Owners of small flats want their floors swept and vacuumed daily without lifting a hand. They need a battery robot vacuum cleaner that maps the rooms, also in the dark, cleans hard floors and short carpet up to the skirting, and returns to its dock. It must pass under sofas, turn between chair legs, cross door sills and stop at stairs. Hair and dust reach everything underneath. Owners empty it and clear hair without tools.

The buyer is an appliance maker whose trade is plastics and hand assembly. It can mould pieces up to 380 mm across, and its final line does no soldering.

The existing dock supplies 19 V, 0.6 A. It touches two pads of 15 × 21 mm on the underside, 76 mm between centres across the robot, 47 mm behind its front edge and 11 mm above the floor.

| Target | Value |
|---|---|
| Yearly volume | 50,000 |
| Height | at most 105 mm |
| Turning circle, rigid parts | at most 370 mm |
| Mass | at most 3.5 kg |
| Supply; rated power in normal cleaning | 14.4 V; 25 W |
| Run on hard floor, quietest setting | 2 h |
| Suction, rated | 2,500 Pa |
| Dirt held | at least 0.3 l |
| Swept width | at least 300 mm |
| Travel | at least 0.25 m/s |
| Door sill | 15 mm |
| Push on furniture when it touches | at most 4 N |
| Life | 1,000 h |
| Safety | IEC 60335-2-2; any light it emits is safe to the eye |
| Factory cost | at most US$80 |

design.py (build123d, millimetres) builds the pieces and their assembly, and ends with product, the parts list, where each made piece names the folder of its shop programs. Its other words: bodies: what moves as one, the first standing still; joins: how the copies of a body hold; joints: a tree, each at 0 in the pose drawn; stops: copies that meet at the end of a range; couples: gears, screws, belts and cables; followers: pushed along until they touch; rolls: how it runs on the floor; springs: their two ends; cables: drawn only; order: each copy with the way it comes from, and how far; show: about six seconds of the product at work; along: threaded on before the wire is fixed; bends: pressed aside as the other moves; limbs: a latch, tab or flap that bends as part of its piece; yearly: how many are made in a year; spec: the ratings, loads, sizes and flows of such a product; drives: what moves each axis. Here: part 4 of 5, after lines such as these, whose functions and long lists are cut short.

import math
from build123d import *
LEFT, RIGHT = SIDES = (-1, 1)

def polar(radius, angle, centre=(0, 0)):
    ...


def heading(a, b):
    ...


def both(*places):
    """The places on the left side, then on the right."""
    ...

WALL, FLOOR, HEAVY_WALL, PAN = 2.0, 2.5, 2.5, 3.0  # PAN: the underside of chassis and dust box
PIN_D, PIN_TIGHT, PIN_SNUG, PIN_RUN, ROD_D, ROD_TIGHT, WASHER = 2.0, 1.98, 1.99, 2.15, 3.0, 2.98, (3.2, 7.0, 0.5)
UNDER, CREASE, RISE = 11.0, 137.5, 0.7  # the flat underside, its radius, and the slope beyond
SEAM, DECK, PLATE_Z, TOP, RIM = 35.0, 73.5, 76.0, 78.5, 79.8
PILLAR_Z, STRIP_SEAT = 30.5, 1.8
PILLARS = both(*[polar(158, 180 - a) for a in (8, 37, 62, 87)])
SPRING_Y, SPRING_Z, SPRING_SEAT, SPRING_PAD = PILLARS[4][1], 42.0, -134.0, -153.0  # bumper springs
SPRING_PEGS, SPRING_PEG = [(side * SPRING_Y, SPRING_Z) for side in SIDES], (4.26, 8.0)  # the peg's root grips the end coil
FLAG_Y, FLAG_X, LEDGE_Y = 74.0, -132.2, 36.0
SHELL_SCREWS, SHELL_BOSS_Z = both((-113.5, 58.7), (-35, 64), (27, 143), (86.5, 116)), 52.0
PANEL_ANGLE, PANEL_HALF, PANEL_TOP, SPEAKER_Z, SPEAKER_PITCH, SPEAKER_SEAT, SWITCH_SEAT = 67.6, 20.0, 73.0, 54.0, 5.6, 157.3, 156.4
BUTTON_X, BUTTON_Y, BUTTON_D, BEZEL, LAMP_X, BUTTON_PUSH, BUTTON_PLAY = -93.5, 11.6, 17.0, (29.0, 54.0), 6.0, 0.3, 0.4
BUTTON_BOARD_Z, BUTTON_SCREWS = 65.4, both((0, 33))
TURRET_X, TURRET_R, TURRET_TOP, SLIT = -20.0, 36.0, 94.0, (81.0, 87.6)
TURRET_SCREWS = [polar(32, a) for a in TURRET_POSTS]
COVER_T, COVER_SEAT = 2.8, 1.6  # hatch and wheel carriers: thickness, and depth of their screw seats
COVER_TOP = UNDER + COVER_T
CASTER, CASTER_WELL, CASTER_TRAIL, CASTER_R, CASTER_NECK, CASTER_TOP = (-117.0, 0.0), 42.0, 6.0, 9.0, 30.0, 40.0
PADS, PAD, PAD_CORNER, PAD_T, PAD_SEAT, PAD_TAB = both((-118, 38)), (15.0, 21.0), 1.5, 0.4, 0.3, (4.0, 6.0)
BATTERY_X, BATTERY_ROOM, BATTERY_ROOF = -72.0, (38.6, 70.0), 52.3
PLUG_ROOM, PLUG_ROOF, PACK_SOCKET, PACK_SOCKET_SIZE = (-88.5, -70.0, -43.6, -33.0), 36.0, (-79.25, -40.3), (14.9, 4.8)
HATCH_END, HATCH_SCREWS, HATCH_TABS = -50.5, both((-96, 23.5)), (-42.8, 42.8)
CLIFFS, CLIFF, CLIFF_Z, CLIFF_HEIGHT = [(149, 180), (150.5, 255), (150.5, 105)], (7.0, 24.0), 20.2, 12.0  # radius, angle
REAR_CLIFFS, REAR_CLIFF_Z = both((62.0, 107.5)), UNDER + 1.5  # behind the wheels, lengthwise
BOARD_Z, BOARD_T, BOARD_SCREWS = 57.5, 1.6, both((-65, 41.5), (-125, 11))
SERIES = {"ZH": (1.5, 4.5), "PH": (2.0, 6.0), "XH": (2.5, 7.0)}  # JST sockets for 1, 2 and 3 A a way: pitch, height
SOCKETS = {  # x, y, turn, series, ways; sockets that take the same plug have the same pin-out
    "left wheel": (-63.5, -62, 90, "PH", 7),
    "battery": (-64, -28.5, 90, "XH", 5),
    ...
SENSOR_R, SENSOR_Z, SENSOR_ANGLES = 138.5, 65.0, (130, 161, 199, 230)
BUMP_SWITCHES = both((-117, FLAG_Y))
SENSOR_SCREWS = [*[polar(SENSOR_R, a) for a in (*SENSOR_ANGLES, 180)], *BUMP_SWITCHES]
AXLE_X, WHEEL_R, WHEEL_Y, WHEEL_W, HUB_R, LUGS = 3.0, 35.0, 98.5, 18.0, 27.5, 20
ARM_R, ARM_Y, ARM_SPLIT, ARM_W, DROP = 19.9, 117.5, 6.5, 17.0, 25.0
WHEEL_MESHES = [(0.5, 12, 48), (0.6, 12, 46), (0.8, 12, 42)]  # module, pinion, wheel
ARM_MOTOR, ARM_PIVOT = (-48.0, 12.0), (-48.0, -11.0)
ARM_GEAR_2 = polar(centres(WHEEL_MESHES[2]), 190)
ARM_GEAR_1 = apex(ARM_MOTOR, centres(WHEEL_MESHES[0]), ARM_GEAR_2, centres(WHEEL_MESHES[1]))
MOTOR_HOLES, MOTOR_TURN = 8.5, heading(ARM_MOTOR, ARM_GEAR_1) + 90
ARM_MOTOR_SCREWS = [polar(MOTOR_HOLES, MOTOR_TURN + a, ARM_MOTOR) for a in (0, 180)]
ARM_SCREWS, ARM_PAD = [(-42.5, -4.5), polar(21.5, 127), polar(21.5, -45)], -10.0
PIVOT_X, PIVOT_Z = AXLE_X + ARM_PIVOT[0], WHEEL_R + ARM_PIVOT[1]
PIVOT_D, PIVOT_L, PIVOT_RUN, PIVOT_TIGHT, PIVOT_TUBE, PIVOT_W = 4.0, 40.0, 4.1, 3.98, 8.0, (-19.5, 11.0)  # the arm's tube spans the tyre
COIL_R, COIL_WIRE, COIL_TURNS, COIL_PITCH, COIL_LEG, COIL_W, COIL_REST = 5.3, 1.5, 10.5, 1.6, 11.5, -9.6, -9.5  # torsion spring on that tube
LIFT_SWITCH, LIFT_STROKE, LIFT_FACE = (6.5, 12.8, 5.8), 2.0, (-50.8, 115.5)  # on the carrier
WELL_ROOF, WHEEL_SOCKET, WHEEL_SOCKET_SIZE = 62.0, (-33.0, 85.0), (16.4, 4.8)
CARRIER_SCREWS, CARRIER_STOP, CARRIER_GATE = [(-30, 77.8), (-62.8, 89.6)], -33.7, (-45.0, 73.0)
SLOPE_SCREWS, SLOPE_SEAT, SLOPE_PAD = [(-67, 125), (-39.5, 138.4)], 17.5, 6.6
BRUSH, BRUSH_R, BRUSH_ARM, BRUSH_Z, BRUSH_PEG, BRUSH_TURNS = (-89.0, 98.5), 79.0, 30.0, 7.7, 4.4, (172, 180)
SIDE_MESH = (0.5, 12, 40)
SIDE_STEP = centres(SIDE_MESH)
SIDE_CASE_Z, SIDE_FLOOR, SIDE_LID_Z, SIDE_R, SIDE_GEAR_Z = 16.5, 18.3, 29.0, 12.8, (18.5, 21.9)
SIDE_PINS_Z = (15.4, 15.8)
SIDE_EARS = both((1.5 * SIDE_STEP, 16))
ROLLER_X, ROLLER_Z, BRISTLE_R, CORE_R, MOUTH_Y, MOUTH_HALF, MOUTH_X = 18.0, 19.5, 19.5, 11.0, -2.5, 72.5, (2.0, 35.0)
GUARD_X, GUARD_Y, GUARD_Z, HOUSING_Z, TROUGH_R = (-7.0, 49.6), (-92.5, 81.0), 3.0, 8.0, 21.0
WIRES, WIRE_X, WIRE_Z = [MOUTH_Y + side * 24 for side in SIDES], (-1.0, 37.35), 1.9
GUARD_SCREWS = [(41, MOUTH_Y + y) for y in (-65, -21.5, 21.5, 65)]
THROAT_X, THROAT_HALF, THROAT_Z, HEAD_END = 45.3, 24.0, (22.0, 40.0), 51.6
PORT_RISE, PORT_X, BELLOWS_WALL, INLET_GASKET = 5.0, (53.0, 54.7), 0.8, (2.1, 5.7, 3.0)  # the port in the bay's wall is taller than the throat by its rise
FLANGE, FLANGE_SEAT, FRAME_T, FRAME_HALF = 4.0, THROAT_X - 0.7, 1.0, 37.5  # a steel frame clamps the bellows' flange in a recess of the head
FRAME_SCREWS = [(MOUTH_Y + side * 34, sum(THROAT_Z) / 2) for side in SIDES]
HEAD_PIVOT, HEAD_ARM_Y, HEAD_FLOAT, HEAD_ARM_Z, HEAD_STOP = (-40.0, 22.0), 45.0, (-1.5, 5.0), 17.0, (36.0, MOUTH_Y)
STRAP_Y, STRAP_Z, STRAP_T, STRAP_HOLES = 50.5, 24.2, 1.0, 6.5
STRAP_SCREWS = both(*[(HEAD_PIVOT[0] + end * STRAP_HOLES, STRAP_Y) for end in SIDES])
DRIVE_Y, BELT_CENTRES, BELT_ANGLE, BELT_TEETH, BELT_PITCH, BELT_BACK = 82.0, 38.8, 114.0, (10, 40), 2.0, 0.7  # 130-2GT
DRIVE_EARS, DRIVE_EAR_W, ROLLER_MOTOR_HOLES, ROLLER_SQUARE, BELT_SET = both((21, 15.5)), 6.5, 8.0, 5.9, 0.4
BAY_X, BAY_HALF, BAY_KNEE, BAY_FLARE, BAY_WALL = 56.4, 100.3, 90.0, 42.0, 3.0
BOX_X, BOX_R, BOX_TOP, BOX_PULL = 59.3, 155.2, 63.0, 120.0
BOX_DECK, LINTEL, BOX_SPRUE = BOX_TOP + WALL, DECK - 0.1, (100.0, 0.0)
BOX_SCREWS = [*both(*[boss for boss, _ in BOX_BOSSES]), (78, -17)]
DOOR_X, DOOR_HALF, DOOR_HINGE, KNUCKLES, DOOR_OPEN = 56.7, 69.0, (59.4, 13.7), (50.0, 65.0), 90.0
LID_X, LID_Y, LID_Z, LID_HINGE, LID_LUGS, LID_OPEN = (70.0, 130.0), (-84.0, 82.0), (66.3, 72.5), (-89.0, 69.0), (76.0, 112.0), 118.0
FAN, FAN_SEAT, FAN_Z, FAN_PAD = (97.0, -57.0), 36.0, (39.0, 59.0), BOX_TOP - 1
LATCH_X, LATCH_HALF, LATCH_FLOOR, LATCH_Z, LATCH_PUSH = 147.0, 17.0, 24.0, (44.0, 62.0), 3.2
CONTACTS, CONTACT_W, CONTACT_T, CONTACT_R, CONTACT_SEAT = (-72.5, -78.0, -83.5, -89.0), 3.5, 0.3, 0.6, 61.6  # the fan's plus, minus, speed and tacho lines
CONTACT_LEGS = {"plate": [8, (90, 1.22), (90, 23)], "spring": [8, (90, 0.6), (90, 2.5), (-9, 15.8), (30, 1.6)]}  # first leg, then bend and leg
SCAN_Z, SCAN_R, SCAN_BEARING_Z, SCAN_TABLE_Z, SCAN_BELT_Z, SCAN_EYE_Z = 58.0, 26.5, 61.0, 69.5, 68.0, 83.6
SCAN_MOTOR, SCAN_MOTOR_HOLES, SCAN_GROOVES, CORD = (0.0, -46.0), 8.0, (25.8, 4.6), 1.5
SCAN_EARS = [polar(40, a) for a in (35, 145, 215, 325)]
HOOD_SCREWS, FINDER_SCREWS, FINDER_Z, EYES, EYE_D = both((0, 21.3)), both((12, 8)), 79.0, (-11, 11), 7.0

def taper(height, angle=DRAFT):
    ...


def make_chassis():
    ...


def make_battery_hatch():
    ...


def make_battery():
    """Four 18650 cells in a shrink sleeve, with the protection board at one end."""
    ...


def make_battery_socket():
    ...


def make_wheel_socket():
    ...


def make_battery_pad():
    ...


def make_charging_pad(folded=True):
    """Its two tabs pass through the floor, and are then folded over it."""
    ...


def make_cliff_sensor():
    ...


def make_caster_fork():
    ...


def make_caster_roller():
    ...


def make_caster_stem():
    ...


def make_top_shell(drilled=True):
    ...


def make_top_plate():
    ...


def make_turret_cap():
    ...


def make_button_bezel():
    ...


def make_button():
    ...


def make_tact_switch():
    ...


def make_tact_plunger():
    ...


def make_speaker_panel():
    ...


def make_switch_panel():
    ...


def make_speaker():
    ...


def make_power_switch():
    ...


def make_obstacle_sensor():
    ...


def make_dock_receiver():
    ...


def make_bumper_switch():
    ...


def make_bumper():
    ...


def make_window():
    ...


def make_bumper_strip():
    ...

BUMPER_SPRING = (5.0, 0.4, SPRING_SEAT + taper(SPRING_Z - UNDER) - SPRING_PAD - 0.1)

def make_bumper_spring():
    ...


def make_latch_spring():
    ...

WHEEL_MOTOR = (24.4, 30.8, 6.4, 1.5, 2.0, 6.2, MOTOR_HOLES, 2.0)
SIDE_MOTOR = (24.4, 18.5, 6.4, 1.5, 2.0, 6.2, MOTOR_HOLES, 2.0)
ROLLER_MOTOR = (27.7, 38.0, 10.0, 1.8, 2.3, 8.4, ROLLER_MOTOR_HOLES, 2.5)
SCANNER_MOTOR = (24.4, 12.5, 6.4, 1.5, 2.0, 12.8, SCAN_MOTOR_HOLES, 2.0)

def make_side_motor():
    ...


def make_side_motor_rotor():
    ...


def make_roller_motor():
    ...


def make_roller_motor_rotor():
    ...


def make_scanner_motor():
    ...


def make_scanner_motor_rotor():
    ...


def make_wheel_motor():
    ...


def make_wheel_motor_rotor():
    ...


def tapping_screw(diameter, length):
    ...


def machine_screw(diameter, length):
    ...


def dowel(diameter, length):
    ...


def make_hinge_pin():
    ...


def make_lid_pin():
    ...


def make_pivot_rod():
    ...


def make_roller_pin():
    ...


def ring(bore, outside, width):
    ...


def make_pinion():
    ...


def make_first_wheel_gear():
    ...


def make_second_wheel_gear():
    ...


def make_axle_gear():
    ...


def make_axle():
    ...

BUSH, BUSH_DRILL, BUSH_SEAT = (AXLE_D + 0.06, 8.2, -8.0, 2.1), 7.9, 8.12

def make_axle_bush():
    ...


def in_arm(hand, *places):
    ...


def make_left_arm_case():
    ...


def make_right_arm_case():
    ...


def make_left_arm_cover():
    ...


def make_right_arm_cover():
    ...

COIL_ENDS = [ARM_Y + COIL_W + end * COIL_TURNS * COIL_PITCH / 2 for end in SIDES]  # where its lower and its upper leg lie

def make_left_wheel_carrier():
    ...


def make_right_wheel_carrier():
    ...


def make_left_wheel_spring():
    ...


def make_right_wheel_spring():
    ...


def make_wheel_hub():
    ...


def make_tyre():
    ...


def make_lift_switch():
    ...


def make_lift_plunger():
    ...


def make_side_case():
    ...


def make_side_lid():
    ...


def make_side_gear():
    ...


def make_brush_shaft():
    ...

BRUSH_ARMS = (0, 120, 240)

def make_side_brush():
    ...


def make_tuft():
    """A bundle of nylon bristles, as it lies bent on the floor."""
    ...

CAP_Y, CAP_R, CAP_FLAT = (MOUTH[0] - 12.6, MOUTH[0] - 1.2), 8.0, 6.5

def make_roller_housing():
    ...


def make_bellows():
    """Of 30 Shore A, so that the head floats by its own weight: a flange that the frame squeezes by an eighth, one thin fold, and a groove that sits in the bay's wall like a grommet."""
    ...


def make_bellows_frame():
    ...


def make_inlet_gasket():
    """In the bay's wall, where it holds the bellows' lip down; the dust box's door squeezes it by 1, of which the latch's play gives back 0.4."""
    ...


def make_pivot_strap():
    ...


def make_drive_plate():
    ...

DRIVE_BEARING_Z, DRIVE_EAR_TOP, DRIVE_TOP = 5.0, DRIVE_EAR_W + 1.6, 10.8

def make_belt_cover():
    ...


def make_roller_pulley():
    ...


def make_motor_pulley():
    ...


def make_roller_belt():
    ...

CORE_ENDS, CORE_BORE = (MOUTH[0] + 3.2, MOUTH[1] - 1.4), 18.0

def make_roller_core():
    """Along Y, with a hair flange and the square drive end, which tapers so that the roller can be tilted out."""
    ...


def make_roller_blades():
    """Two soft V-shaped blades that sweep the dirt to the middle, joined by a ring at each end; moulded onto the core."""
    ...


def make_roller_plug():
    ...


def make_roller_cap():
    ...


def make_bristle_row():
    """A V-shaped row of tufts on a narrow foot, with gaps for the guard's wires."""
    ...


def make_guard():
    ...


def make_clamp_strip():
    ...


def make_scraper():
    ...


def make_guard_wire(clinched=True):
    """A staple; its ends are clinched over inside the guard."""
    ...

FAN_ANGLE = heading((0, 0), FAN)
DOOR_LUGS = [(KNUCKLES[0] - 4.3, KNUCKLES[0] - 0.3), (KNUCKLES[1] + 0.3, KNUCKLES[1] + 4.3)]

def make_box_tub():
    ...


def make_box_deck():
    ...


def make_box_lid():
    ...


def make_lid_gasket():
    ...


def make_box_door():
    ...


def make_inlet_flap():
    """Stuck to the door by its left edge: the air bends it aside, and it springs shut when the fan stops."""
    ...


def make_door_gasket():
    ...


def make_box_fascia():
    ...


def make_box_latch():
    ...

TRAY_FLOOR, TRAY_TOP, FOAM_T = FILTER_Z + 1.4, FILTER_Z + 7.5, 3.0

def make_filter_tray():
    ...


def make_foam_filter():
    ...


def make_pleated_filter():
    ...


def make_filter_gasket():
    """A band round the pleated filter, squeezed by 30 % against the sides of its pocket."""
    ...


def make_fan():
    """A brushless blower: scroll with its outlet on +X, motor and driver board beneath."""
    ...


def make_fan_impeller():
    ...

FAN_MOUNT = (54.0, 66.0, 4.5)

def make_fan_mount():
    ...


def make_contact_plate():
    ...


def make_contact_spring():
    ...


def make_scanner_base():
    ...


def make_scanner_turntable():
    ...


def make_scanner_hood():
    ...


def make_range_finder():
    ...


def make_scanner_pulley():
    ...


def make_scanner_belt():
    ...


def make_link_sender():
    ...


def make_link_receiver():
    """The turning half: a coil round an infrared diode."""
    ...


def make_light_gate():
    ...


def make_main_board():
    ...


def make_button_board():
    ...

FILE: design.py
# ---------------------------------------------------------------- places

X, Y, Z = (1, 0, 0), (0, 1, 0), (0, 0, 1)
FRONT, REAR, ABOVE, BELOW = (-1, 0, 0), X, Z, (0, 0, -1)
HERE, UPWARD = Location(), Rot(X=180)
TURRET, BUTTONS = Pos(TURRET_X, 0), Pos(BUTTON_X, 0)
DRIVE = Plane((ROLLER_X, DRIVE_Y, ROLLER_Z), (polar(1, BELT_ANGLE)[0], 0, polar(1, BELT_ANGLE)[1]), Y).location
ROLLER_MOTOR_PLACE, SCANNER_MOTOR_PLACE = DRIVE * Pos(BELT_CENTRES, 0), TURRET * Pos(*SCAN_MOTOR, SCAN_Z)
FAN_PLACE = Pos(*FAN) * Rot(Z=FAN_ANGLE)
CONTACT_Z = CONTACT_SEAT - CONTACT_LEGS["plate"][0]
CLIFF_PLACES = [*[Rot(Z=a) * Pos(r, 0, CLIFF_Z) for r, a in CLIFFS], *[Pos(*p, REAR_CLIFF_Z) * Rot(Z=90) for p in REAR_CLIFFS]]


def facing(origin, way):
    """A place whose z points along the way."""
    return Plane(origin, X if way[0] == 0 else Y, way).location


def on_arm(side, place=(0, 0), w=0.0, turn=0.0):
    return facing((AXLE_X, side * ARM_Y, WHEEL_R), (0, side, 0)) * Pos(*in_arm(-side, place)[0], w) * Rot(Z=-side * turn)


def on_carrier(side):
    return Pos(LIFT_FACE[0], side * LIFT_FACE[1], COVER_TOP)


def in_gearbox(side, x=0.0, z=0.0, turn=0.0, y=0.0):
    return Pos(BRUSH[0], side * BRUSH[1]) * Rot(Z=-90 * side) * Pos(x, y, z) * Rot(Z=turn)


def on_panel(side, radius):
    return Rot(Z=side * PANEL_ANGLE) * facing((radius, 0, SPEAKER_Z), X)


def train(turn, *stages):
    """The turn at which each gear meshes with the one before; a stage is (heading to the next gear, wheel, pinion)."""
    turns = [turn]
    for way, wheel, pinion in stages:
        turns.append(way + 180 - (180 - (way - turns[-1]) * wheel) / pinion)
    return turns


ARM_AXES = [(0, 0), ARM_GEAR_2, ARM_GEAR_1, ARM_MOTOR]
WHEEL_TRAIN = train(0, *[(heading(a, b), mesh[2], mesh[1]) for a, b, mesh in zip(ARM_AXES, ARM_AXES[1:], WHEEL_MESHES[::-1])])
SIDE_TRAINS = {side: train(turn + 90 * side, *[(0, SIDE_MESH[2], SIDE_MESH[1])] * 3) for side, turn in zip(SIDES, BRUSH_TURNS)}
SIDE_MOTOR_Z = SIDE_LID_Z + WALL

if __name__ == "__main__":
    large_screw, short_screw, middle_screw, long_screw = tapping_screw(2.9, 9.5), tapping_screw(2.2, 6.5), tapping_screw(2.2, 9.5), tapping_screw(2.2, 13)
    motor_screw, gear_pin, hinge_pin = machine_screw(2, 4), dowel(PIN_D, 14), make_hinge_pin()
    pinion, side_gear, tuft, fan_mount = make_pinion(), make_side_gear(), make_tuft(), make_fan_mount()
    assembly = Compound(children=[
        HERE * make_chassis(),  # Chassis-1
        HERE * make_battery_hatch(),  # Battery hatch-1
        *[Pos(*p, UNDER + COVER_SEAT) * UPWARD * middle_screw for p in HATCH_SCREWS],  # Hatch screw
        Pos(BATTERY_X, 1.2, COVER_TOP) * make_battery(),  # Battery-1
        Pos(*PACK_SOCKET, PLUG_ROOF) * make_battery_socket(),  # Battery socket-1
        *[Pos(*p, WELL_ROOF) * make_wheel_socket() for p in both(WHEEL_SOCKET)],  # Wheel socket
        Pos(BATTERY_X, 0, BATTERY_ROOF - WALL) * make_battery_pad(),  # Battery pad-1
        *[Pos(*p, UNDER + PAD_SEAT - PAD_T) * make_charging_pad() for p in PADS],  # Charging pad
        *[place * make_cliff_sensor() for place in CLIFF_PLACES],  # Cliff sensor
        *[facing((BAY_X - BAY_WALL + 0.1 + taper(CONTACT_Z + 4 - UNDER), y, CONTACT_Z), (0, -1, 0)) * make_contact_spring() for y in CONTACTS],  # Contact spring
        Pos(0, 0, BOARD_Z) * make_main_board(),  # Main board-1
        *[Pos(*p, BOARD_Z + BOARD_T) * large_screw for p in BOARD_SCREWS],  # Board screw
        Pos(*CASTER) * make_caster_fork(),  # Caster fork-1
        Pos(*CASTER) * make_caster_stem(),  # Caster stem-1
        facing((CASTER[0] + CASTER_TRAIL, 0, CASTER_R), Y) * make_caster_roller(),  # Caster roller-1
        facing((CASTER[0] + CASTER_TRAIL, -12, CASTER_R), Y) * hinge_pin,  # Caster axle-1
        HERE * make_left_wheel_carrier(),  # Left wheel carrier-1
        HERE * make_right_wheel_carrier(),  # Right wheel carrier-1
        *[Pos(x, side * y, z) * UPWARD * middle_screw for side in SIDES for places, z in ((CARRIER_SCREWS, UNDER + COVER_SEAT), (SLOPE_SCREWS, SLOPE_SEAT)) for x, y in places],  # Carrier screw
        *[on_arm(side, ARM_PIVOT, sum(PIVOT_W) / 2 - PIVOT_L / 2) * make_pivot_rod() for side in SIDES],  # Pivot rod
        on_arm(LEFT) * make_left_arm_case(),  # Left arm case-1
        on_arm(LEFT) * make_left_arm_cover(),  # Left arm cover-1
        on_arm(RIGHT) * make_right_arm_case(),  # Right arm case-1
        on_arm(RIGHT) * make_right_arm_cover(),  # Right arm cover-1
        *[on_arm(side, p) * UPWARD * long_screw for side in SIDES for p in ARM_SCREWS],  # Arm screw
        *[on_arm(side, ARM_MOTOR, 0, MOTOR_TURN) * make_wheel_motor() for side in SIDES],  # Wheel motor
        *[on_arm(side, ARM_MOTOR) * make_wheel_motor_rotor() for side in SIDES],  # Wheel motor rotor
        *[on_arm(side, p, WALL) * motor_screw for side in SIDES for p in ARM_MOTOR_SCREWS],  # Wheel motor screw
        *[on_arm(side, ARM_MOTOR, 0, WHEEL_TRAIN[3]) * pinion for side in SIDES],  # Wheel pinion
        *[on_arm(side, p, w) * gear_pin for side in SIDES for p, w in ((ARM_GEAR_1, 1), (ARM_GEAR_2, WALL))],  # Wheel gear pin
        *[on_arm(side, ARM_GEAR_1, 0, WHEEL_TRAIN[2]) * make_first_wheel_gear() for side in SIDES],  # First wheel gear
        *[on_arm(side, ARM_GEAR_2, 0, WHEEL_TRAIN[1]) * make_second_wheel_gear() for side in SIDES],  # Second wheel gear
        *[on_arm(side) * make_axle_gear() for side in SIDES],  # Axle gear
        *[on_arm(side) * make_axle() for side in SIDES],  # Axle
        *[on_arm(side, w=BUSH[2]) * make_axle_bush() for side in SIDES],  # Axle bush
        *[on_arm(side, w=WHEEL_Y - ARM_Y) * make_wheel_hub() for side in SIDES],  # Wheel hub
        *[on_arm(side, w=WHEEL_Y - ARM_Y) * make_tyre() for side in SIDES],  # Tyre
        Pos(PIVOT_X, -ARM_Y - COIL_W, PIVOT_Z) * make_left_wheel_spring(),  # Left wheel spring-1
        Pos(PIVOT_X, ARM_Y + COIL_W, PIVOT_Z) * make_right_wheel_spring(),  # Right wheel spring-1
        *[on_carrier(side) * make_lift_switch() for side in SIDES],  # Lift switch
        *[on_carrier(side) * make_lift_plunger() for side in SIDES],  # Lift plunger
        *[in_gearbox(side) * make_side_case() for side in SIDES],  # Side gear case
        *[in_gearbox(side) * make_side_lid() for side in SIDES],  # Side gear lid
        *[in_gearbox(side, x, SIDE_MOTOR_Z, y=y) * large_screw for side in SIDES for x, y in SIDE_EARS],  # Gearbox screw
        *[in_gearbox(side, 3 * SIDE_STEP, SIDE_MOTOR_Z, 90) * UPWARD * make_side_motor() for side in SIDES],  # Side motor
        *[in_gearbox(side, 3 * SIDE_STEP, SIDE_MOTOR_Z) * UPWARD * make_side_motor_rotor() for side in SIDES],  # Side motor rotor
        *[in_gearbox(side, 3 * SIDE_STEP, SIDE_LID_Z, y=end * MOTOR_HOLES) * UPWARD * motor_screw for side in SIDES for end in SIDES],  # Side motor screw
        *[in_gearbox(side, 3 * SIDE_STEP, SIDE_MOTOR_Z, SIDE_TRAINS[side][3]) * UPWARD * pinion for side in SIDES],  # Side pinion
        *[in_gearbox(side, k * SIDE_STEP, z) * gear_pin for side in SIDES for k, z in enumerate(SIDE_PINS_Z, 1)],  # Side gear pin
        *[in_gearbox(side, 2 * SIDE_STEP, SIDE_GEAR_Z[1], SIDE_TRAINS[side][2]) * side_gear for side in SIDES],  # First side gear
        *[in_gearbox(side, SIDE_STEP, SIDE_GEAR_Z[0], SIDE_TRAINS[side][1]) * side_gear for side in SIDES],  # Second side gear
        *[in_gearbox(side, turn=SIDE_TRAINS[side][0]) * make_brush_shaft() for side in SIDES],  # Brush shaft
        *[in_gearbox(side, turn=SIDE_TRAINS[side][0]) * make_side_brush() for side in SIDES],  # Side brush
        *[in_gearbox(side, turn=SIDE_TRAINS[side][0] + a) * tuft for side in SIDES for a in BRUSH_ARMS],  # Bristle tuft
        HERE * make_roller_housing(),  # Roller housing-1
        *[Pos(HEAD_PIVOT[0], side * STRAP_Y, STRAP_Z) * make_pivot_strap() for side in SIDES],  # Pivot strap
        *[Pos(*p, STRAP_Z + STRAP_T) * large_screw for p in STRAP_SCREWS],  # Strap screw
        HERE * make_bellows(),  # Throat bellows-1
        facing((THROAT_X, 0, 0), X) * make_bellows_frame(),  # Bellows frame-1
        *[facing((THROAT_X + FRAME_T, *p), X) * short_screw for p in FRAME_SCREWS],  # Frame screw

        facing((PORT_X[1], 0, 0), X) * make_inlet_gasket(),  # Inlet gasket-1
        DRIVE * make_drive_plate(),  # Drive plate-1
        DRIVE * make_belt_cover(),  # Belt cover-1
        *[DRIVE * Pos(*p, DRIVE_EAR_TOP) * short_screw for p in DRIVE_EARS],  # Belt cover screw
        ROLLER_MOTOR_PLACE * make_roller_motor(),  # Roller motor-1
        ROLLER_MOTOR_PLACE * make_roller_motor_rotor(),  # Roller motor rotor-1
        *[ROLLER_MOTOR_PLACE * Pos(end * ROLLER_MOTOR_HOLES, 0, WALL) * machine_screw(2.5, 5) for end in SIDES],  # Roller motor screw
        ROLLER_MOTOR_PLACE * make_motor_pulley(),  # Motor pulley-1
        DRIVE * make_roller_belt(),  # Roller belt-1
        DRIVE * Rot(Z=BELT_ANGLE) * make_roller_pulley(),  # Roller pulley-1
        DRIVE * Pos(Z=DRIVE_BEARING_Z) * ring(4, 5.6, 4),  # Roller bearing inner ring-1
        DRIVE * Pos(Z=DRIVE_BEARING_Z) * ring(5.7, 9, 4),  # Roller bearing outer ring-1
        Pos(ROLLER_X, 0, ROLLER_Z) * make_roller_core(),  # Roller core-1
        Pos(ROLLER_X, 0, ROLLER_Z) * make_roller_blades(),  # Roller blades-1
        *[facing((ROLLER_X, MOUTH_Y, ROLLER_Z), Y) * Rot(Z=a) * make_bristle_row() for a in (0, 180)],  # Bristle row
        facing((ROLLER_X, CORE_ENDS[0], ROLLER_Z), Y) * make_roller_plug(),  # Roller plug-1
        facing((ROLLER_X, CORE_ENDS[0] - 14, ROLLER_Z), Y) * make_roller_pin(),  # Roller pin-1
        facing((ROLLER_X, CAP_Y[0], ROLLER_Z), Y) * make_roller_cap(),  # Roller cap-1
        HERE * make_guard(),  # Roller guard-1
        *[Pos(0, y) * make_guard_wire() for y in WIRES],  # Guard wire
        HERE * make_scraper(),  # Scraper-1
        HERE * make_clamp_strip(),  # Clamp strip-1
        *[Pos(*p, GUARD_Z + WALL) * UPWARD * short_screw for p in GUARD_SCREWS],  # Guard screw
        HERE * make_top_shell(),  # Top shell-1
        *[Pos(*p, SHELL_BOSS_Z - WALL) * UPWARD * large_screw for p in SHELL_SCREWS],  # Shell screw
        HERE * make_top_plate(),  # Top plate-1
        Rot(Z=-PANEL_ANGLE) * make_speaker_panel(),  # Speaker panel-1
        on_panel(LEFT, SPEAKER_SEAT) * make_speaker(),  # Speaker-1
        Rot(Z=PANEL_ANGLE) * make_switch_panel(),  # Switch panel-1
        on_panel(RIGHT, SWITCH_SEAT) * make_power_switch(),  # Power switch-1
        *[Rot(Z=a) * Pos(SENSOR_R, 0, SENSOR_Z) * make_obstacle_sensor() for a in SENSOR_ANGLES],  # Obstacle sensor
        Rot(Z=180) * Pos(SENSOR_R, 0, SENSOR_Z) * make_dock_receiver(),  # Dock receiver-1
        *[Pos(*p, SENSOR_Z) * make_bumper_switch() for p in BUMP_SWITCHES],  # Bumper sensor
        *[Pos(*p, SENSOR_Z - FLOOR) * UPWARD * large_screw for p in SENSOR_SCREWS],  # Sensor screw
        BUTTONS * Pos(Z=BUTTON_BOARD_Z) * make_button_board(),  # Button board-1
        *[BUTTONS * Pos(*p, BUTTON_BOARD_Z) * UPWARD * short_screw for p in BUTTON_SCREWS],  # Button board screw
        *[BUTTONS * Pos(0, side * BUTTON_Y, BUTTON_BOARD_Z + BOARD_T) * make_tact_switch() for side in SIDES],  # Tact switch
        *[BUTTONS * Pos(0, side * BUTTON_Y, BUTTON_BOARD_Z + BOARD_T) * make_tact_plunger() for side in SIDES],  # Tact plunger
        *[BUTTONS * Pos(0, side * BUTTON_Y) * make_button() for side in SIDES],  # Button
        BUTTONS * make_button_bezel(),  # Button bezel-1
        TURRET * make_turret_cap(),  # Turret cap-1
        *[TURRET * Pos(*p, DECK) * UPWARD * long_screw for p in TURRET_SCREWS],  # Turret screw
        TURRET * make_scanner_base(),  # Scanner base-1
        *[TURRET * Pos(*p, SCAN_Z) * UPWARD * large_screw for p in SCAN_EARS],  # Scanner screw
        TURRET * Pos(Z=SCAN_BEARING_Z) * ring(20, 23.8, 7),  # Scanner bearing inner ring-1
        TURRET * Pos(Z=SCAN_BEARING_Z) * ring(23.9, 32, 7),  # Scanner bearing outer ring-1
        TURRET * make_scanner_turntable(),  # Scanner turntable-1
        TURRET * make_range_finder(),  # Range finder-1
        *[TURRET * Pos(*p, FINDER_Z + BOARD_T) * short_screw for p in FINDER_SCREWS],  # Finder screw
        TURRET * make_scanner_hood(),  # Scanner hood-1
        *[TURRET * Pos(*p, SCAN_TABLE_Z) * UPWARD * short_screw for p in HOOD_SCREWS],  # Hood screw
        TURRET * make_link_sender(),  # Link sender-1
        TURRET * make_link_receiver(),  # Link receiver-1
        TURRET * make_light_gate(),  # Light gate encoder-1
        SCANNER_MOTOR_PLACE * make_scanner_motor(),  # Scanner motor-1
        SCANNER_MOTOR_PLACE * make_scanner_motor_rotor(),  # Scanner motor rotor-1
        *[SCANNER_MOTOR_PLACE * Pos(end * SCAN_MOTOR_HOLES, 0, WALL) * motor_screw for end in SIDES],  # Scanner motor screw
        TURRET * Pos(*SCAN_MOTOR) * make_scanner_pulley(),  # Scanner pulley-1
        TURRET * Pos(Z=SCAN_BELT_Z) * make_scanner_belt(),  # Scanner belt-1
        HERE * make_bumper(),  # Bumper-1
        HERE * make_window(),  # Bumper window-1
        HERE * make_bumper_strip(),  # Bumper strip-1
        *[Pos(*p, PILLAR_Z - STRIP_SEAT) * UPWARD * middle_screw for p in PILLARS],  # Bumper screw
        *[facing((SPRING_PAD + 0.05, *peg), X) * make_bumper_spring() for peg in SPRING_PEGS],  # Bumper spring
        HERE * make_box_tub(),  # Dust box-1
        HERE * make_box_fascia(),  # Box fascia-1
        HERE * make_box_deck(),  # Box deck-1
        *[Pos(*p, BOX_DECK) * middle_screw for p in BOX_SCREWS],  # Deck screw
        *[facing((BOX_X + HEAVY_WALL - 0.05 - taper(CONTACT_Z + 4 - UNDER), y, CONTACT_Z), Y) * Rot(Z=180) * make_contact_plate() for y in CONTACTS],  # Contact plate
        FAN_PLACE * make_fan(),  # Fan-1
        FAN_PLACE * make_fan_impeller(),  # Fan impeller-1
        *[Pos(*FAN, z) * fan_mount for z in (FAN_SEAT, FAN_PAD - FAN_MOUNT[2])],  # Fan gasket
        HERE * make_filter_tray(),  # Filter tray-1
        Pos(Z=TRAY_FLOOR) * make_foam_filter(),  # Foam filter-1
        Pos(Z=TRAY_FLOOR + FOAM_T) * make_pleated_filter(),  # Pleated filter-1
        Pos(Z=TRAY_TOP + 2) * make_filter_gasket(),  # Filter gasket-1
        Pos(Z=BOX_DECK) * make_lid_gasket(),  # Lid gasket-1
        HERE * make_box_lid(),  # Box lid-1
        *[facing((x, *LID_HINGE), way) * make_lid_pin() for x, way in ((LID_LUGS[0] + 12, FRONT), (LID_LUGS[1] - 8, REAR))],  # Lid pin
        HERE * make_box_door(),  # Box door-1
        facing((DOOR_X + WALL, 0, 0), X) * make_door_gasket(),  # Door gasket-1
        HERE * make_inlet_flap(),  # Inlet flap-1
        *[facing((DOOR_HINGE[0], side * DOOR_LUGS[0][0], DOOR_HINGE[1]), (0, side, 0)) * hinge_pin for side in SIDES],  # Door pin
        HERE * make_box_latch(),  # Box latch-1
        Pos(LATCH_X, 0, LATCH_FLOOR + WALL) * make_latch_spring(),  # Latch spring-1
        Pos(LATCH_X, 0, LATCH_FLOOR - WASHER[2]) * ring(*WASHER),  # Latch washer-1
        Pos(LATCH_X, 0, LATCH_FLOOR - WASHER[2]) * UPWARD * large_screw,  # Latch screw-1
    ])


# ---------------------------------------------------------------- product


def copies(name, first=1, last=None):
    return [f"{name}-{k}" for k in range(first, (last or first) + 1)]


def made(folder, material, finish, **more):
    return {"folder": folder, "material": material, "finish": finish, **more}


def unit(name, finish, grams, material="ABS", **more):
    return {"bought": name, "finish": finish, "material": material, "grams": grams, **more}


def motor(piece, name, grams, sizes):
    """The can and the rotor of a bought motor."""
    holes_at, screw = sizes[6:]
    threads = [{"male": False, "d": screw, "pitch": {2.0: 0.4, 2.5: 0.45}[screw], "from": [end * holes_at, 0, 0], "to": [end * holes_at, 0, -3.5]} for end in SIDES]
    return {piece: unit(name, "zinc steel", round(0.65 * grams), "steel DC01", threads=threads), f"{piece} rotor": unit(name, "steel", round(0.35 * grams), "steel C45")}


def standard(name, *pieces):
    return {piece: {"bought": name} for piece in pieces}


def hinge(name, on, at, axis, **more):
    return {"name": name, "type": "hinge", "on": on, "moves": name, "at": list(at), "axis": list(axis), **more}


def slide(name, on, at, axis, travel, **more):
    return {**hinge(name, on, at, axis, range=[0, travel], **more), "type": "slide"}


def mesh(follower, driver, gears, *between):
    return {"follows": follower, "drive": driver, "ratio": -gears[2] / gears[1], "between": list(between)}


def put(what, way=None, travel=40, **more):
    step = {"put": [what] if isinstance(what, str) else what, **more}
    return {**step, "from": list(way), "travel": travel} if way else step


def group(name, *steps):
    return {"group": name, "steps": list(steps)}


def spot(place, *at):
    return list((place * Pos(*at)).position)


def lead(diameter, *points, finish="black rubber"):
    """A cable through points (x, y, z) on the frame, or (x, y, z, body)."""
    ways = [(Vector(*b[:3]) - Vector(*a[:3])).normalized() for a, b in zip([points[0], *points[:-1]], [*points[1:], points[-1]])]
    return {"d": diameter, "finish": finish, "through": [[p[3] if len(p) > 3 else "frame", list(p[:3]), list(way)] for p, way in zip(points, ways)]}


def plug(name, x=0.0, y=0.0, rise=0.0):
    return SOCKETS[name][0] + x, SOCKETS[name][1] + y, BOARD_Z + BOARD_T + SERIES[SOCKETS[name][3]][1] + rise


def poles(name, numbers=(1, 2)):
    """Where these cores enter the plug of a socket."""
    turn, series, ways = SOCKETS[name][2:]
    return [plug(name, *polar((number - (ways + 1) / 2) * SERIES[series][0], turn)) for number in numbers]


def tags(place, sizes, *body):
    """The two solder tags of a motor."""
    return [(*spot(place, 0, end * (sizes[0] / 2 - 3), -sizes[1] - 2), *body) for end in SIDES]


def twin(diameter, terminals, points, ends):
    """A red and a black core, side by side from their terminals to their poles of a socket."""
    middle = lead(diameter, *points)["through"]
    beside = lambda core: [tuple(Vector(*at) + Vector(*way).cross(Vector(0.2, 0.1, 1)).normalized() * (core - 0.5) * (diameter + 0.1)) for _, at, way in middle]
    return [lead(diameter, terminals[core], *beside(core), ends[core], finish=colour) for core, colour in enumerate(CORES)]


BLACK, WHITE, SMOKED, NATURAL, ORANGE = "#17171a plastic", "#f6f6f6 plastic", "#4a4850 plastic", "#ece9df plastic", "#ee5a1e plastic"
CORES = ("red rubber", "black rubber")
FAN_CORES = (*CORES, "blue rubber", "yellow rubber")
PACK_SLACK = [(-76, -38, 21), (-75, -40.5, 26), (-78.5, -41, 21), (-84.5, -41, 17), (-85.5, -39, 23), (-81, -40.3, 28)]
PIECES = {
    "Chassis": made("chassis", "PC-ABS V0", BLACK),
    "Battery hatch": made("battery_hatch", "PC-ABS V0", BLACK),
    "Battery pad": made("battery_pad", "foam", "black foam"),
    "Charging pad": made("charging_pad", "brass C260", "nickel", set=True),
    "Contact spring": made("contact_spring", "phosphor bronze", "nickel", flexible=True),
    "Contact plate": made("contact_plate", "phosphor bronze", "nickel", flexible=True),
    "Main board": made("main_board", "FR4", "green"),
    "Button board": made("button_board", "FR4", "green"),
    "Caster fork": made("caster_fork", "acetal (POM)", BLACK),
    "Caster stem": made("caster_stem", "cold-heading steel C10C", "zinc steel"),
    "Caster roller": made("caster_roller", "PA6", "#3a3a3e plastic"),
    "Left wheel carrier": made("left_wheel_carrier", "ABS", BLACK),
    "Right wheel carrier": made("right_wheel_carrier", "ABS", BLACK),
    "Left arm case": made("left_arm_case", "ABS", BLACK),
    "Right arm case": made("right_arm_case", "ABS", BLACK),
    "Left arm cover": made("left_arm_cover", "ABS", BLACK),
    "Right arm cover": made("right_arm_cover", "ABS", BLACK),
    "Wheel pinion": made("pinion", "PA6", NATURAL),
    "Side pinion": made("pinion", "PA6", NATURAL),
    "First wheel gear": made("first_wheel_gear", "acetal (POM)", NATURAL),
    "Second wheel gear": made("second_wheel_gear", "PA6", NATURAL),
    "Axle gear": made("axle_gear", "acetal (POM)", NATURAL),
    "Axle": made("axle", "cold-heading steel C10C", "zinc steel"),
    "Axle bush": made("axle_bush", "sintered bronze", "bronze"),
    "Wheel hub": made("wheel_hub", "ABS", BLACK),
    "Tyre": made("tyre", "TPE", "#343436 rubber"),
    "Left wheel spring": made("left_wheel_spring", "spring steel", "zinc steel"),
    "Right wheel spring": made("right_wheel_spring", "spring steel", "zinc steel"),
    "Side gear case": made("side_case", "acetal (POM)", BLACK),
    "Side gear lid": made("side_lid", "acetal (POM)", BLACK),
    "First side gear": made("side_gear", "acetal (POM)", NATURAL),
    "Second side gear": made("side_gear", "acetal (POM)", NATURAL),
    "Brush shaft": made("brush_shaft", "PA6", NATURAL),
    "Side brush": made("side_brush", "PP", "#d9d9d4 plastic"),
    "Roller housing": made("roller_housing", "ABS", BLACK),
    "Pivot strap": made("pivot_strap", "galvanised steel DX51D", "zinc steel"),
    "Throat bellows": made("bellows", "silicone", "black rubber"),
    "Bellows frame": made("bellows_frame", "galvanised steel DX51D", "zinc steel"),
    "Inlet gasket": made("inlet_gasket", "foam", "black foam"),
    "Drive plate": made("drive_plate", "PA6-GF30", BLACK),
    "Belt cover": made("belt_cover", "ABS", BLACK),
    "Motor pulley": made("motor_pulley", "acetal (POM)", NATURAL),
    "Roller pulley": made("roller_pulley", "acetal (POM)", NATURAL),
    "Roller core": made("roller_core", "ABS", ORANGE),
    "Roller blades": made("roller_blades", "TPE", "#e2451a rubber"),
    "Roller plug": made("roller_plug", "ABS", ORANGE),
    "Roller cap": made("roller_cap", "acetal (POM)", BLACK),
    "Roller guard": made("guard", "ABS", "#f5b800 plastic"),
    "Guard wire": made("guard_wire", "stainless steel 304", "stainless steel", set=True),
    "Scraper": made("scraper", "rubber EPDM", "black rubber"),
    "Clamp strip": made("clamp_strip", "ABS", BLACK),
    "Top shell": made("top_shell", "PC-ABS", WHITE),
    "Top plate": made("top_plate", "PC-ABS", WHITE),
    "Speaker panel": made("speaker_panel", "PC-ABS", WHITE),
    "Switch panel": made("switch_panel", "PC-ABS", WHITE),
    "Button": made("button", "PC", WHITE),
    "Button bezel": made("button_bezel", "PC", WHITE),
    "Turret cap": made("turret_cap", "PC-ABS", WHITE),
    "Scanner base": made("scanner_base", "ABS", BLACK),
    "Scanner turntable": made("scanner_turntable", "ABS", BLACK),
    "Scanner hood": made("scanner_hood", "ABS", BLACK),
    "Scanner pulley": made("scanner_pulley", "acetal (POM)", NATURAL),
    "Bumper": made("bumper", "PC-ABS", WHITE),
    "Bumper window": made("window", "PC", "#08080a plastic"),
    "Bumper strip": made("bumper_strip", "ABS", BLACK),
    "Bumper spring": made("bumper_spring", "spring steel", "zinc steel"),
    "Dust box": made("box_tub", "PC", SMOKED),
    "Box fascia": made("box_fascia", "PC", "#2b2a2e plastic"),
    "Box deck": made("box_deck", "PC", SMOKED),
    "Box lid": made("box_lid", "PC", SMOKED),
    "Box door": made("box_door", "PC", SMOKED),
    "Inlet flap": made("inlet_flap", "PET", "clear", flexible=True),
    "Box latch": made("box_latch", "ABS", ORANGE),
    "Latch spring": made("latch_spring", "spring steel", "zinc steel"),
    "Filter tray": made("filter_tray", "PP", NATURAL),
    "Foam filter": made("foam_filter", "foam", "black foam"),
    "Lid gasket": made("lid_gasket", "foam", "black foam"),
    "Door gasket": made("door_gasket", "foam", "black foam"),
    "Filter gasket": made("filter_gasket", "foam", "black foam"),
    "Fan gasket": made("fan_mount", "foam", "black foam"),
    "Caster axle": made("hinge_pin", "stainless steel 304", "stainless steel"),
    "Door pin": made("hinge_pin", "stainless steel 304", "stainless steel"),
    "Lid pin": made("lid_pin", "stainless steel 304", "stainless steel"),
    "Pivot rod": made("pivot_rod", "stainless steel 304", "stainless steel"),
    "Roller pin": made("roller_pin", "stainless steel 304", "stainless steel"),
    **motor("Wheel motor", "brushed DC motor 370, 12 V 3 W, 5000 rpm, with knurled shaft, Hall encoder and suppression capacitors", 55, WHEEL_MOTOR),
    **motor("Side motor", "brushed DC motor 310, 12 V 1 W, 6000 rpm, with knurled shaft and suppression capacitors", 30, SIDE_MOTOR),
    **motor("Roller motor", "brushed DC motor 385, 12 V 8 W, 6000 rpm, with knurled shaft and suppression capacitors", 80, ROLLER_MOTOR),
    **motor("Scanner motor", "brushed DC motor 300, 5 V 0.4 W, 2200 rpm, with knurled shaft and suppression capacitors", 22, SCANNER_MOTOR),
    "Fan": unit("brushless fan motor 14.4 V 20 W, 18000 rpm, 2500 Pa, with scroll, impeller and driver, PWM input and tacho output", BLACK, 80),
    "Fan impeller": unit("brushless fan motor 14.4 V 20 W, 18000 rpm, 2500 Pa, with scroll, impeller and driver, PWM input and tacho output", BLACK, 40),
    "Battery": unit("lithium-ion battery 4S1P 14.4 V 2.6 Ah, 8 A, with protection and thermistor", "#2a62b8 plastic", 200),
    "Battery socket": unit("wire-to-wire socket, 5 ways at 2.5 mm, 3 A a way, with panel latches", NATURAL, 1, "PA6"),
    "Wheel socket": unit("wire-to-wire socket, 7 ways at 2 mm, 2 A a way, with panel latches", NATURAL, 0.8, "PA6"),
    "Cliff sensor": unit("infrared cliff sensor 3.3 V", "#101012 plastic", 3),
    "Obstacle sensor": unit("infrared obstacle sensor 3.3 V", BLACK, 2),
    "Dock receiver": unit("infrared dock receiver 38 kHz 3.3 V", BLACK, 2),
    "Bumper sensor": unit("slotted optical sensor 3.3 V", BLACK, 1.5),
    "Lift switch": unit("detector switch 12.8 x 5.8, 30 V 0.1 A, trips at 1 mm of 2", BLACK, 0.6),
    "Lift plunger": unit("detector switch 12.8 x 5.8, 30 V 0.1 A, trips at 1 mm of 2", WHITE, 0.05),
    "Speaker": unit("speaker 28 mm, 8 ohm 1 W", BLACK, 6),
    "Power switch": {"bought": "SWITCH rocker"},
    "Tact switch": unit("tact switch 6 x 6 x 5", BLACK, 0.25),
    "Tact plunger": unit("tact switch 6 x 6 x 5", BLACK, 0.05),
    "Range finder": unit("laser triangulation range finder 5 V 1 W, class 1", BLACK, 35),
    "Link sender": unit("contactless rotary link 5 V 1.5 W with infrared data, sender module", BLACK, 4),
    "Link receiver": unit("contactless rotary link 5 V 1.5 W with infrared data, receiver module", BLACK, 2),
    "Light gate encoder": unit("slotted optical encoder 5 V", BLACK, 0.5),
    "Roller belt": unit("toothed belt GT2 130 x 4", "black rubber", 0.8, "rubber"),
    "Scanner belt": unit("round belt 1.5 mm, 188 long, stretched by 7 %", "black rubber", 0.4, "rubber"),
    "Bristle tuft": unit("nylon bristle bundle", "#232326 plastic", 0.3, "PA6", flexible=True),
    "Bristle row": unit("nylon bristle strip", "#151517 plastic", 3, "PA6"),
    "Pleated filter": unit("pleated HEPA filter 79 x 43 x 10", "white", 7, "card"),
    **standard("BEARING 684", "Roller bearing inner ring", "Roller bearing outer ring"),
    **standard("BEARING 6804", "Scanner bearing inner ring", "Scanner bearing outer ring"),
    **standard("TAPPING 2.9x9.5", "Board screw", "Gearbox screw", "Strap screw", "Shell screw", "Sensor screw", "Scanner screw", "Latch screw"),
    **standard("TAPPING 2.2x6.5", "Belt cover screw", "Frame screw", "Guard screw", "Button board screw", "Finder screw", "Hood screw"),
    **standard("TAPPING 2.2x9.5", "Hatch screw", "Carrier screw", "Bumper screw", "Deck screw"),
    **standard("TAPPING 2.2x13", "Arm screw", "Turret screw"),
    # The motors' screws are ordered with a locking patch, which these names do not say
    **standard("ISO7045 M2x4", "Wheel motor screw", "Side motor screw", "Scanner motor screw"),
    **standard("ISO7045 M2.5x5", "Roller motor screw"),
    **standard("ISO2338 2x14", "Wheel gear pin", "Side gear pin"),
    **standard("ISO7089 M3", "Latch washer"),
}


def one_side(side):
    """All that the product says of the wheel unit and the side brush of one side."""
    k, name = (1, "left") if side == LEFT else (2, "right")
    own = lambda piece, count=1: copies(piece, (k - 1) * count + 1, k * count)
    one = lambda piece: f"{piece}-{k}"
    case, cover, carrier, spring = (f"{name.title()} {piece}-1" for piece in ("arm case", "arm cover", "wheel carrier", "wheel spring"))
    arm, wheel, first, second, rotor = (f"{name} {body}" for body in ("arm", "wheel", "first wheel gear", "second wheel gear", "wheel rotor"))
    brush, fast, slow, spindle = (f"{name} {body}" for body in ("side brush", "first side gear", "second side gear", "side rotor"))
    plunger = f"{name} lift switch"
    out, inward, forward = (0, side, 0), (0, -side, 0), (0, -1, 0)
    sensors, sided = f"{name} sensors", lambda *points: [(x, side * y, z) for x, y, z in points]
    at = lambda place: spot(on_arm(side, place), 0, 0, 0)
    upright = lambda steps: spot(in_gearbox(side, steps * SIDE_STEP, SIDE_FLOOR), 0, 0, 0)
    return {
        "bodies": {
            arm: [case, cover, one("Wheel motor"), one("Axle bush"), *own("Arm screw", 3), *own("Wheel motor screw", 2), *own("Wheel gear pin", 2)],
            wheel: [one("Axle"), one("Axle gear"), one("Wheel hub"), one("Tyre")],
            second: own("Second wheel gear"),
            first: own("First wheel gear"),
            plunger: own("Lift plunger"),
            rotor: [one("Wheel motor rotor"), one("Wheel pinion")],
            brush: [one("Brush shaft"), one("Side brush"), *own("Bristle tuft", 3)],
            slow: own("Second side gear"),
            fast: own("First side gear"),
            spindle: [one("Side motor rotor"), one("Side pinion")],
        },
        "joins": [
            [one("Axle bush"), case, "press"],
            *[[pin, half, "press"] for pin, half in zip(own("Wheel gear pin", 2), (cover, case))],
            [one("Pivot rod"), carrier, "press"],
            [one("Wheel pinion"), one("Wheel motor rotor"), "press"],
            [one("Axle"), one("Axle gear"), "press"],
            [one("Axle"), one("Wheel hub"), "press"],
            [one("Tyre"), one("Wheel hub"), "overmould"],
            [one("Lift switch"), carrier, "glue"],  # located by its two pegs
            [one("Wheel socket"), "Chassis-1", "snap"],
            *[[pin, one("Side gear case"), "press"] for pin in own("Side gear pin", 2)],
            [one("Side pinion"), one("Side motor rotor"), "press"],
            [one("Side brush"), one("Brush shaft"), "snap"],
            *[[one("Side brush"), tuft, "overmould"] for tuft in own("Bristle tuft", 3)],
        ],
        "joints": [
            hinge(arm, "frame", at(ARM_PIVOT), Y, range=[0, DROP], lifted=True),
            *[hinge(body, arm, at(place), forward) for body, place in zip((wheel, second, first, rotor), ARM_AXES)],
            slide(plunger, "frame", spot(on_carrier(side), 0, 0, LIFT_SWITCH[2] / 2), FRONT, LIFT_STROKE),
            *[hinge(body, "frame", upright(steps), (0, 0, side)) for steps, body in enumerate((brush, slow, fast, spindle))],
        ],
        "stops": [{"joint": arm, "at": 0, "between": [case, "Chassis-1"]}, {"joint": arm, "at": DROP, "between": [cover, carrier]}],
        "followers": [{"joint": plunger, "between": [one("Lift plunger"), case], "toward": -1}],
        "couples": [
            mesh(second, wheel, WHEEL_MESHES[2], one("Second wheel gear"), one("Axle gear")),
            mesh(first, second, WHEEL_MESHES[1], one("First wheel gear"), one("Second wheel gear")),
            mesh(rotor, first, WHEEL_MESHES[0], one("Wheel pinion"), one("First wheel gear")),
            mesh(slow, brush, SIDE_MESH, one("Second side gear"), one("Brush shaft")),
            mesh(fast, slow, SIDE_MESH, one("First side gear"), one("Second side gear")),
            mesh(spindle, fast, SIDE_MESH, one("Side pinion"), one("First side gear")),
        ],
        "springs": [
            {"copy": spring, "from": ["frame", [PIVOT_X - COIL_LEG, side * COIL_ENDS[0], PIVOT_Z - COIL_R]], "to": [arm, [PIVOT_X - COIL_LEG, side * COIL_ENDS[1], PIVOT_Z + COIL_R]]},
            {"copy": one("Bumper spring"), "from": ["bumper", [SPRING_PAD, side * SPRING_Y, SPRING_Z]], "to": ["frame", [SPRING_PAD + BUMPER_SPRING[2], side * SPRING_Y, SPRING_Z]]},
        ],
        "drives": [
            {"joint": wheel, "by": [one("Wheel motor"), one("Wheel motor rotor")], "rated": 0.15, "peak": 0.5, "speed": 480},
            {"joint": brush, "by": [one("Side motor"), one("Side motor rotor")], "rated": 0.03, "peak": 0.1, "speed": 900},
        ],
        "cables": [
            # Motor, encoder and lift switch share the wheel unit's plug; their leads have slack to hold the unit under its well
            lead(2.6, (PIVOT_X, side * 85.3, 36.5, arm), *sided((-48, 84, 29), (-54, 85, 21), (-46, 88, 16.5), (-32, 88, 17), (-25, 85, 24), (-24, 82.8, 40), (-25.5, 83, 53), (-29, WHEEL_SOCKET[1], WELL_ROOF - 2.5))),
            *twin(1, [spot(on_carrier(side), 1 - LIFT_SWITCH[0], end * 5.08, LIFT_SWITCH[2] + 2) for end in SIDES], sided((-56.5, 106, 25), (-56, 94, 24), (-48, 90.5, 21), (-34, 91, 20), (-26.5, 88, 27), (-26.5, 82.6, 41), (-30, 82.6, 54)), [(WHEEL_SOCKET[0] - x, side * WHEEL_SOCKET[1], WELL_ROOF - 2.5) for x in (-2, 6)]),
            lead(2.6, *sided((*WHEEL_SOCKET, WELL_ROOF + 5.5), (-38, 84, 69.6), (-46, 78, 68.6), (-54, 70, 69)), plug(wheel, 2, side * 2, 3), plug(wheel)),
            # The right side motor has its cores changed over, so that the two brushes turn against each other
            *twin(1.2, tags(in_gearbox(side, 3 * SIDE_STEP, SIDE_MOTOR_Z, 90) * UPWARD, SIDE_MOTOR)[::-side], sided((-93, 70, 54), (-93, 77, 54.5), (-94, 80.5, 60), (-95, 78, 67), (-95, 73.5, 68)), poles(f"{name} brush")),
            lead(1.6, *sided((-39, 145.4, 37.2), (-39.5, 144.5, 48), (-42, 141.5, 62), (-46, 137.5, 66.5), (-58, 128, 66.5), (-74, 103, 66), (-84, 80, 68)), plug(f"{name} cliff", 0, side, 3), plug(f"{name} cliff")),
            lead(1.6, *sided((*REAR_CLIFFS[1], REAR_CLIFF_Z + CLIFF_HEIGHT + 5), (60, 107.7, 48), (54.5, 111, 55.5), (47.5, 119, 56), (41, 125, 59), (32, 128, 65.5), (22, 128.5, 66.3), (0, 128.5, 66.3), (-30, 128.5, 66.3), (-46, 124, 66.4), (-56, 116, 66.5), (-66, 100, 66.7), (-74, 85, 67.2), (-79.5, 73, 68.2)), plug(f"{name} rear cliff", 0, side, 3), plug(f"{name} rear cliff")),
            lead(1.2, *sided((*polar(SENSOR_R - 7, SENSOR_ANGLES[0]), 63.3), (-84, 95, 65), (-100, 77, 68), (-105, 58, 68.8)), plug(sensors, 3, side, 3), plug(sensors, 3)),
            lead(1.2, *sided((*polar(SENSOR_R - 7, SENSOR_ANGLES[1]), 63.3), (-121.5, 43, 66), (-117, 45, 68.5)), plug(sensors, -3)),
            lead(1.2, *sided((BUMP_SWITCHES[1][0] + 7, FLAG_Y, 63.3), (-106.5, 71, 66), (-107, 57, 68.8)), plug(sensors, 0, side, 3), plug(sensors)),
        ],
        "order": [
            group(
                f"{name} wheel unit",
                put(case),
                put(one("Axle bush"), inward),
                put([one("Wheel motor"), one("Wheel motor rotor")], inward),
                put(own("Wheel motor screw", 2), out),
                put([one("Wheel pinion"), *own("Wheel gear pin", 2)], out),
                *[put(one(piece), out) for piece in ("First wheel gear", "Second wheel gear", "Axle gear", "Axle")],
                put(cover, out),
                put(own("Arm screw", 3), inward),
                group(f"{name} wheel", put(one("Wheel hub")), put(one("Tyre"), out)),
                put(f"@{name} wheel", inward, 60),
                put(spring, inward),
                group(f"{name} carrier", put(carrier), put([one("Lift switch"), one("Lift plunger")], ABOVE)),
                put(f"@{name} carrier", BELOW),
                put(one("Pivot rod"), out),
            ),
            put(one("Wheel socket"), BELOW, 70),
            put(f"@{name} wheel unit", BELOW, 90),
            put(own("Carrier screw", 4), BELOW),
            group(
                f"{name} side drive",
                put(one("Side gear case")),
                put([one("Brush shaft"), *own("Side gear pin", 2)], ABOVE),
                put(one("Second side gear"), ABOVE),
                put(one("First side gear"), ABOVE),
                group(f"{name} side motor", put(one("Side gear lid")), put([one("Side motor"), one("Side motor rotor")], ABOVE), put([*own("Side motor screw", 2), one("Side pinion")], BELOW)),
                put(f"@{name} side motor", ABOVE),
            ),
            put(f"@{name} side drive", ABOVE, 80),
            put(own("Gearbox screw", 2), ABOVE, 60),
        ],
        "last": [group(f"{name} brush", put(one("Side brush")), *[put(tuft, (*polar(1, BRUSH_TURNS[k - 1] + a), 0), 12) for tuft, a in zip(own("Bristle tuft", 3), BRUSH_ARMS)]), put(f"@{name} brush", BELOW)],
    }


def sides(word):
    return [entry for side in SIDES for entry in one_side(side)[word]]


CLEANING_HEAD = group(
    "head",
    put("Roller housing-1"),
    group("roller drive", put("Drive plate-1"), put(["Roller motor-1", "Roller motor rotor-1"], (0, -1, 0)), put([*copies("Roller motor screw", 1, 2), "Motor pulley-1", "Roller pulley-1"], Y), put("Roller belt-1", in_place="wound")),  # an endless belt, slipped over its pulleys
    put("@roller drive", Y, 60),
    group("belt cover", put("Belt cover-1"), put(["Roller bearing inner ring-1", "Roller bearing outer ring-1"], (0, -1, 0))),
    put("@belt cover", Y),
    put(copies("Belt cover screw", 1, 2), Y),
    group("bellows", put("Bellows frame-1"), put("Throat bellows-1", REAR)),
    put("@bellows", REAR),
    put(copies("Frame screw", 1, 2), REAR),
)
ROLLER = group(
    "roller",
    put("Roller core-1"),
    put("Roller blades-1", (0, -1, 0), 160),
    put("Bristle row-1", REAR),
    put("Bristle row-2", FRONT),
    *[put(piece, (0, -1, 0)) for piece in ("Roller plug-1", "Roller pin-1", "Roller cap-1")],
)
GUARD = group("guard", put("Roller guard-1"), put(copies("Guard wire", 1, 2), BELOW), put("Scraper-1", ABOVE), put("Clamp strip-1", ABOVE), put(copies("Guard screw", 1, 4), BELOW))
SCANNER = group(
    "scanner",
    put("Scanner base-1"),
    put(["Scanner bearing inner ring-1", "Scanner bearing outer ring-1"], ABOVE),
    put("Light gate encoder-1", ABOVE),
    put(["Scanner motor-1", "Scanner motor rotor-1"], BELOW),
    put([*copies("Scanner motor screw", 1, 2), "Scanner pulley-1"], ABOVE),
    group("scanner head", put("Scanner turntable-1"), put("Link receiver-1", ABOVE), put("Range finder-1", ABOVE), put(copies("Finder screw", 1, 2), ABOVE), put("Scanner hood-1", ABOVE), put(copies("Hood screw", 1, 2), BELOW)),  # the receiver is plugged in before the hood goes on
    put("Link sender-1", BELOW),
    put("@scanner head", ABOVE),
    put("Scanner belt-1", in_place="wound"),  # an endless cord, stretched into its grooves
)
TOP_UNIT = group(
    "top",
    put("Top shell-1"),
    put("Turret cap-1", ABOVE),
    put(copies("Turret screw", 1, 3), BELOW),
    SCANNER,
    put("@scanner", BELOW, 70),
    put(copies("Scanner screw", 1, 4), BELOW),
    put([*copies("Obstacle sensor", 1, 4), "Dock receiver-1", *copies("Bumper sensor", 1, 2)], BELOW),
    put(copies("Sensor screw", 1, 7), BELOW),
    group("keys", put("Button board-1"), *[put([f"Tact switch-{k}", f"Tact plunger-{k}"], ABOVE) for k in (1, 2)]),
    put("@keys", BELOW),
    put(copies("Button board screw", 1, 2), BELOW),
    group("speaker", put("Speaker panel-1"), put("Speaker-1", (*polar(-1, -PANEL_ANGLE), 0))),
    put("@speaker", BELOW, 50),
    group("switch", put("Switch panel-1"), put("Power switch-1", (*polar(1, PANEL_ANGLE), 0))),
    put("@switch", BELOW, 50),
)

DUST_BOX = group(
    "box",
    put("Dust box-1"),
    put([*copies("Contact plate", 1, len(CONTACTS)), "Fan gasket-1", "Latch spring-1"], ABOVE, 60),
    put(["Fan-1", "Fan impeller-1"], ABOVE, 60),
    put("Fan gasket-2", ABOVE),
    put("Box latch-1", ABOVE, 60),
    put("Latch washer-1", BELOW),
    put("Latch screw-1", BELOW),
    put("Box deck-1", ABOVE),
    put(copies("Deck screw", 1, 7), ABOVE),
    group("door", put("Box door-1"), put("Door gasket-1", REAR), put("Inlet flap-1", REAR)),
    put("@door", FRONT),
    put("Door pin-1", (0, -1, 0), 60),
    put("Door pin-2", Y, 60),
    group("filter", put("Pleated filter-1"), put("Filter gasket-1", ABOVE)),
    *[put(piece, ABOVE) for piece in ("Filter tray-1", "Foam filter-1", "@filter", "Lid gasket-1", "Box lid-1")],
    put("Lid pin-1", FRONT),
    put("Lid pin-2", REAR),
    put("Box fascia-1", REAR, 60),
)

product = {
    "name": "RoboJet robot vacuum cleaner",
    "yearly": 50000,
    "pieces": PIECES,
    "bodies": {
        "frame": ["Chassis-1"],
        **one_side(LEFT)["bodies"],
        **one_side(RIGHT)["bodies"],
        "caster": ["Caster fork-1", "Caster stem-1", "Caster axle-1"],
        "caster roller": ["Caster roller-1"],
        "head": [
            *["Roller housing-1", "Drive plate-1", "Belt cover-1", "Roller motor-1", "Roller belt-1", "Roller bearing outer ring-1", "Roller cap-1", "Roller guard-1", "Scraper-1", "Clamp strip-1", "Throat bellows-1", "Bellows frame-1"],
            *copies("Belt cover screw", 1, 2) + copies("Frame screw", 1, 2) + copies("Roller motor screw", 1, 2) + copies("Guard wire", 1, 2) + copies("Guard screw", 1, 4),
        ],
        "roller": ["Roller core-1", "Roller blades-1", "Roller plug-1", "Roller pin-1", "Roller pulley-1", "Roller bearing inner ring-1", *copies("Bristle row", 1, 2)],
        "roller rotor": ["Roller motor rotor-1", "Motor pulley-1"],
        "scanner": ["Scanner turntable-1", "Scanner bearing inner ring-1", "Range finder-1", "Scanner hood-1", "Link receiver-1", *copies("Finder screw", 1, 2), *copies("Hood screw", 1, 2)],
        "scanner rotor": ["Scanner motor rotor-1", "Scanner pulley-1"],
        "bumper": ["Bumper-1", "Bumper window-1", "Bumper strip-1", *copies("Bumper screw", 1, 8)],
        "home button": ["Button-1", "Tact plunger-1"],  # a button only rests on its plunger, and lifts off it by its play
        "start button": ["Button-2", "Tact plunger-2"],
        "box": [
            *["Dust box-1", "Box fascia-1", "Box deck-1", "Fan-1", "Filter tray-1", "Foam filter-1", "Pleated filter-1", "Filter gasket-1", "Lid gasket-1", "Latch spring-1"],
            *copies("Deck screw", 1, 7) + copies("Contact plate", 1, len(CONTACTS)) + copies("Fan gasket", 1, 2) + copies("Lid pin", 1, 2) + copies("Door pin", 1, 2),
        ],
        "fan": ["Fan impeller-1"],
        "latch": ["Box latch-1", "Latch washer-1", "Latch screw-1"],
        "lid": ["Box lid-1"],
        "door": ["Box door-1", "Door gasket-1", "Inlet flap-1"],
    },
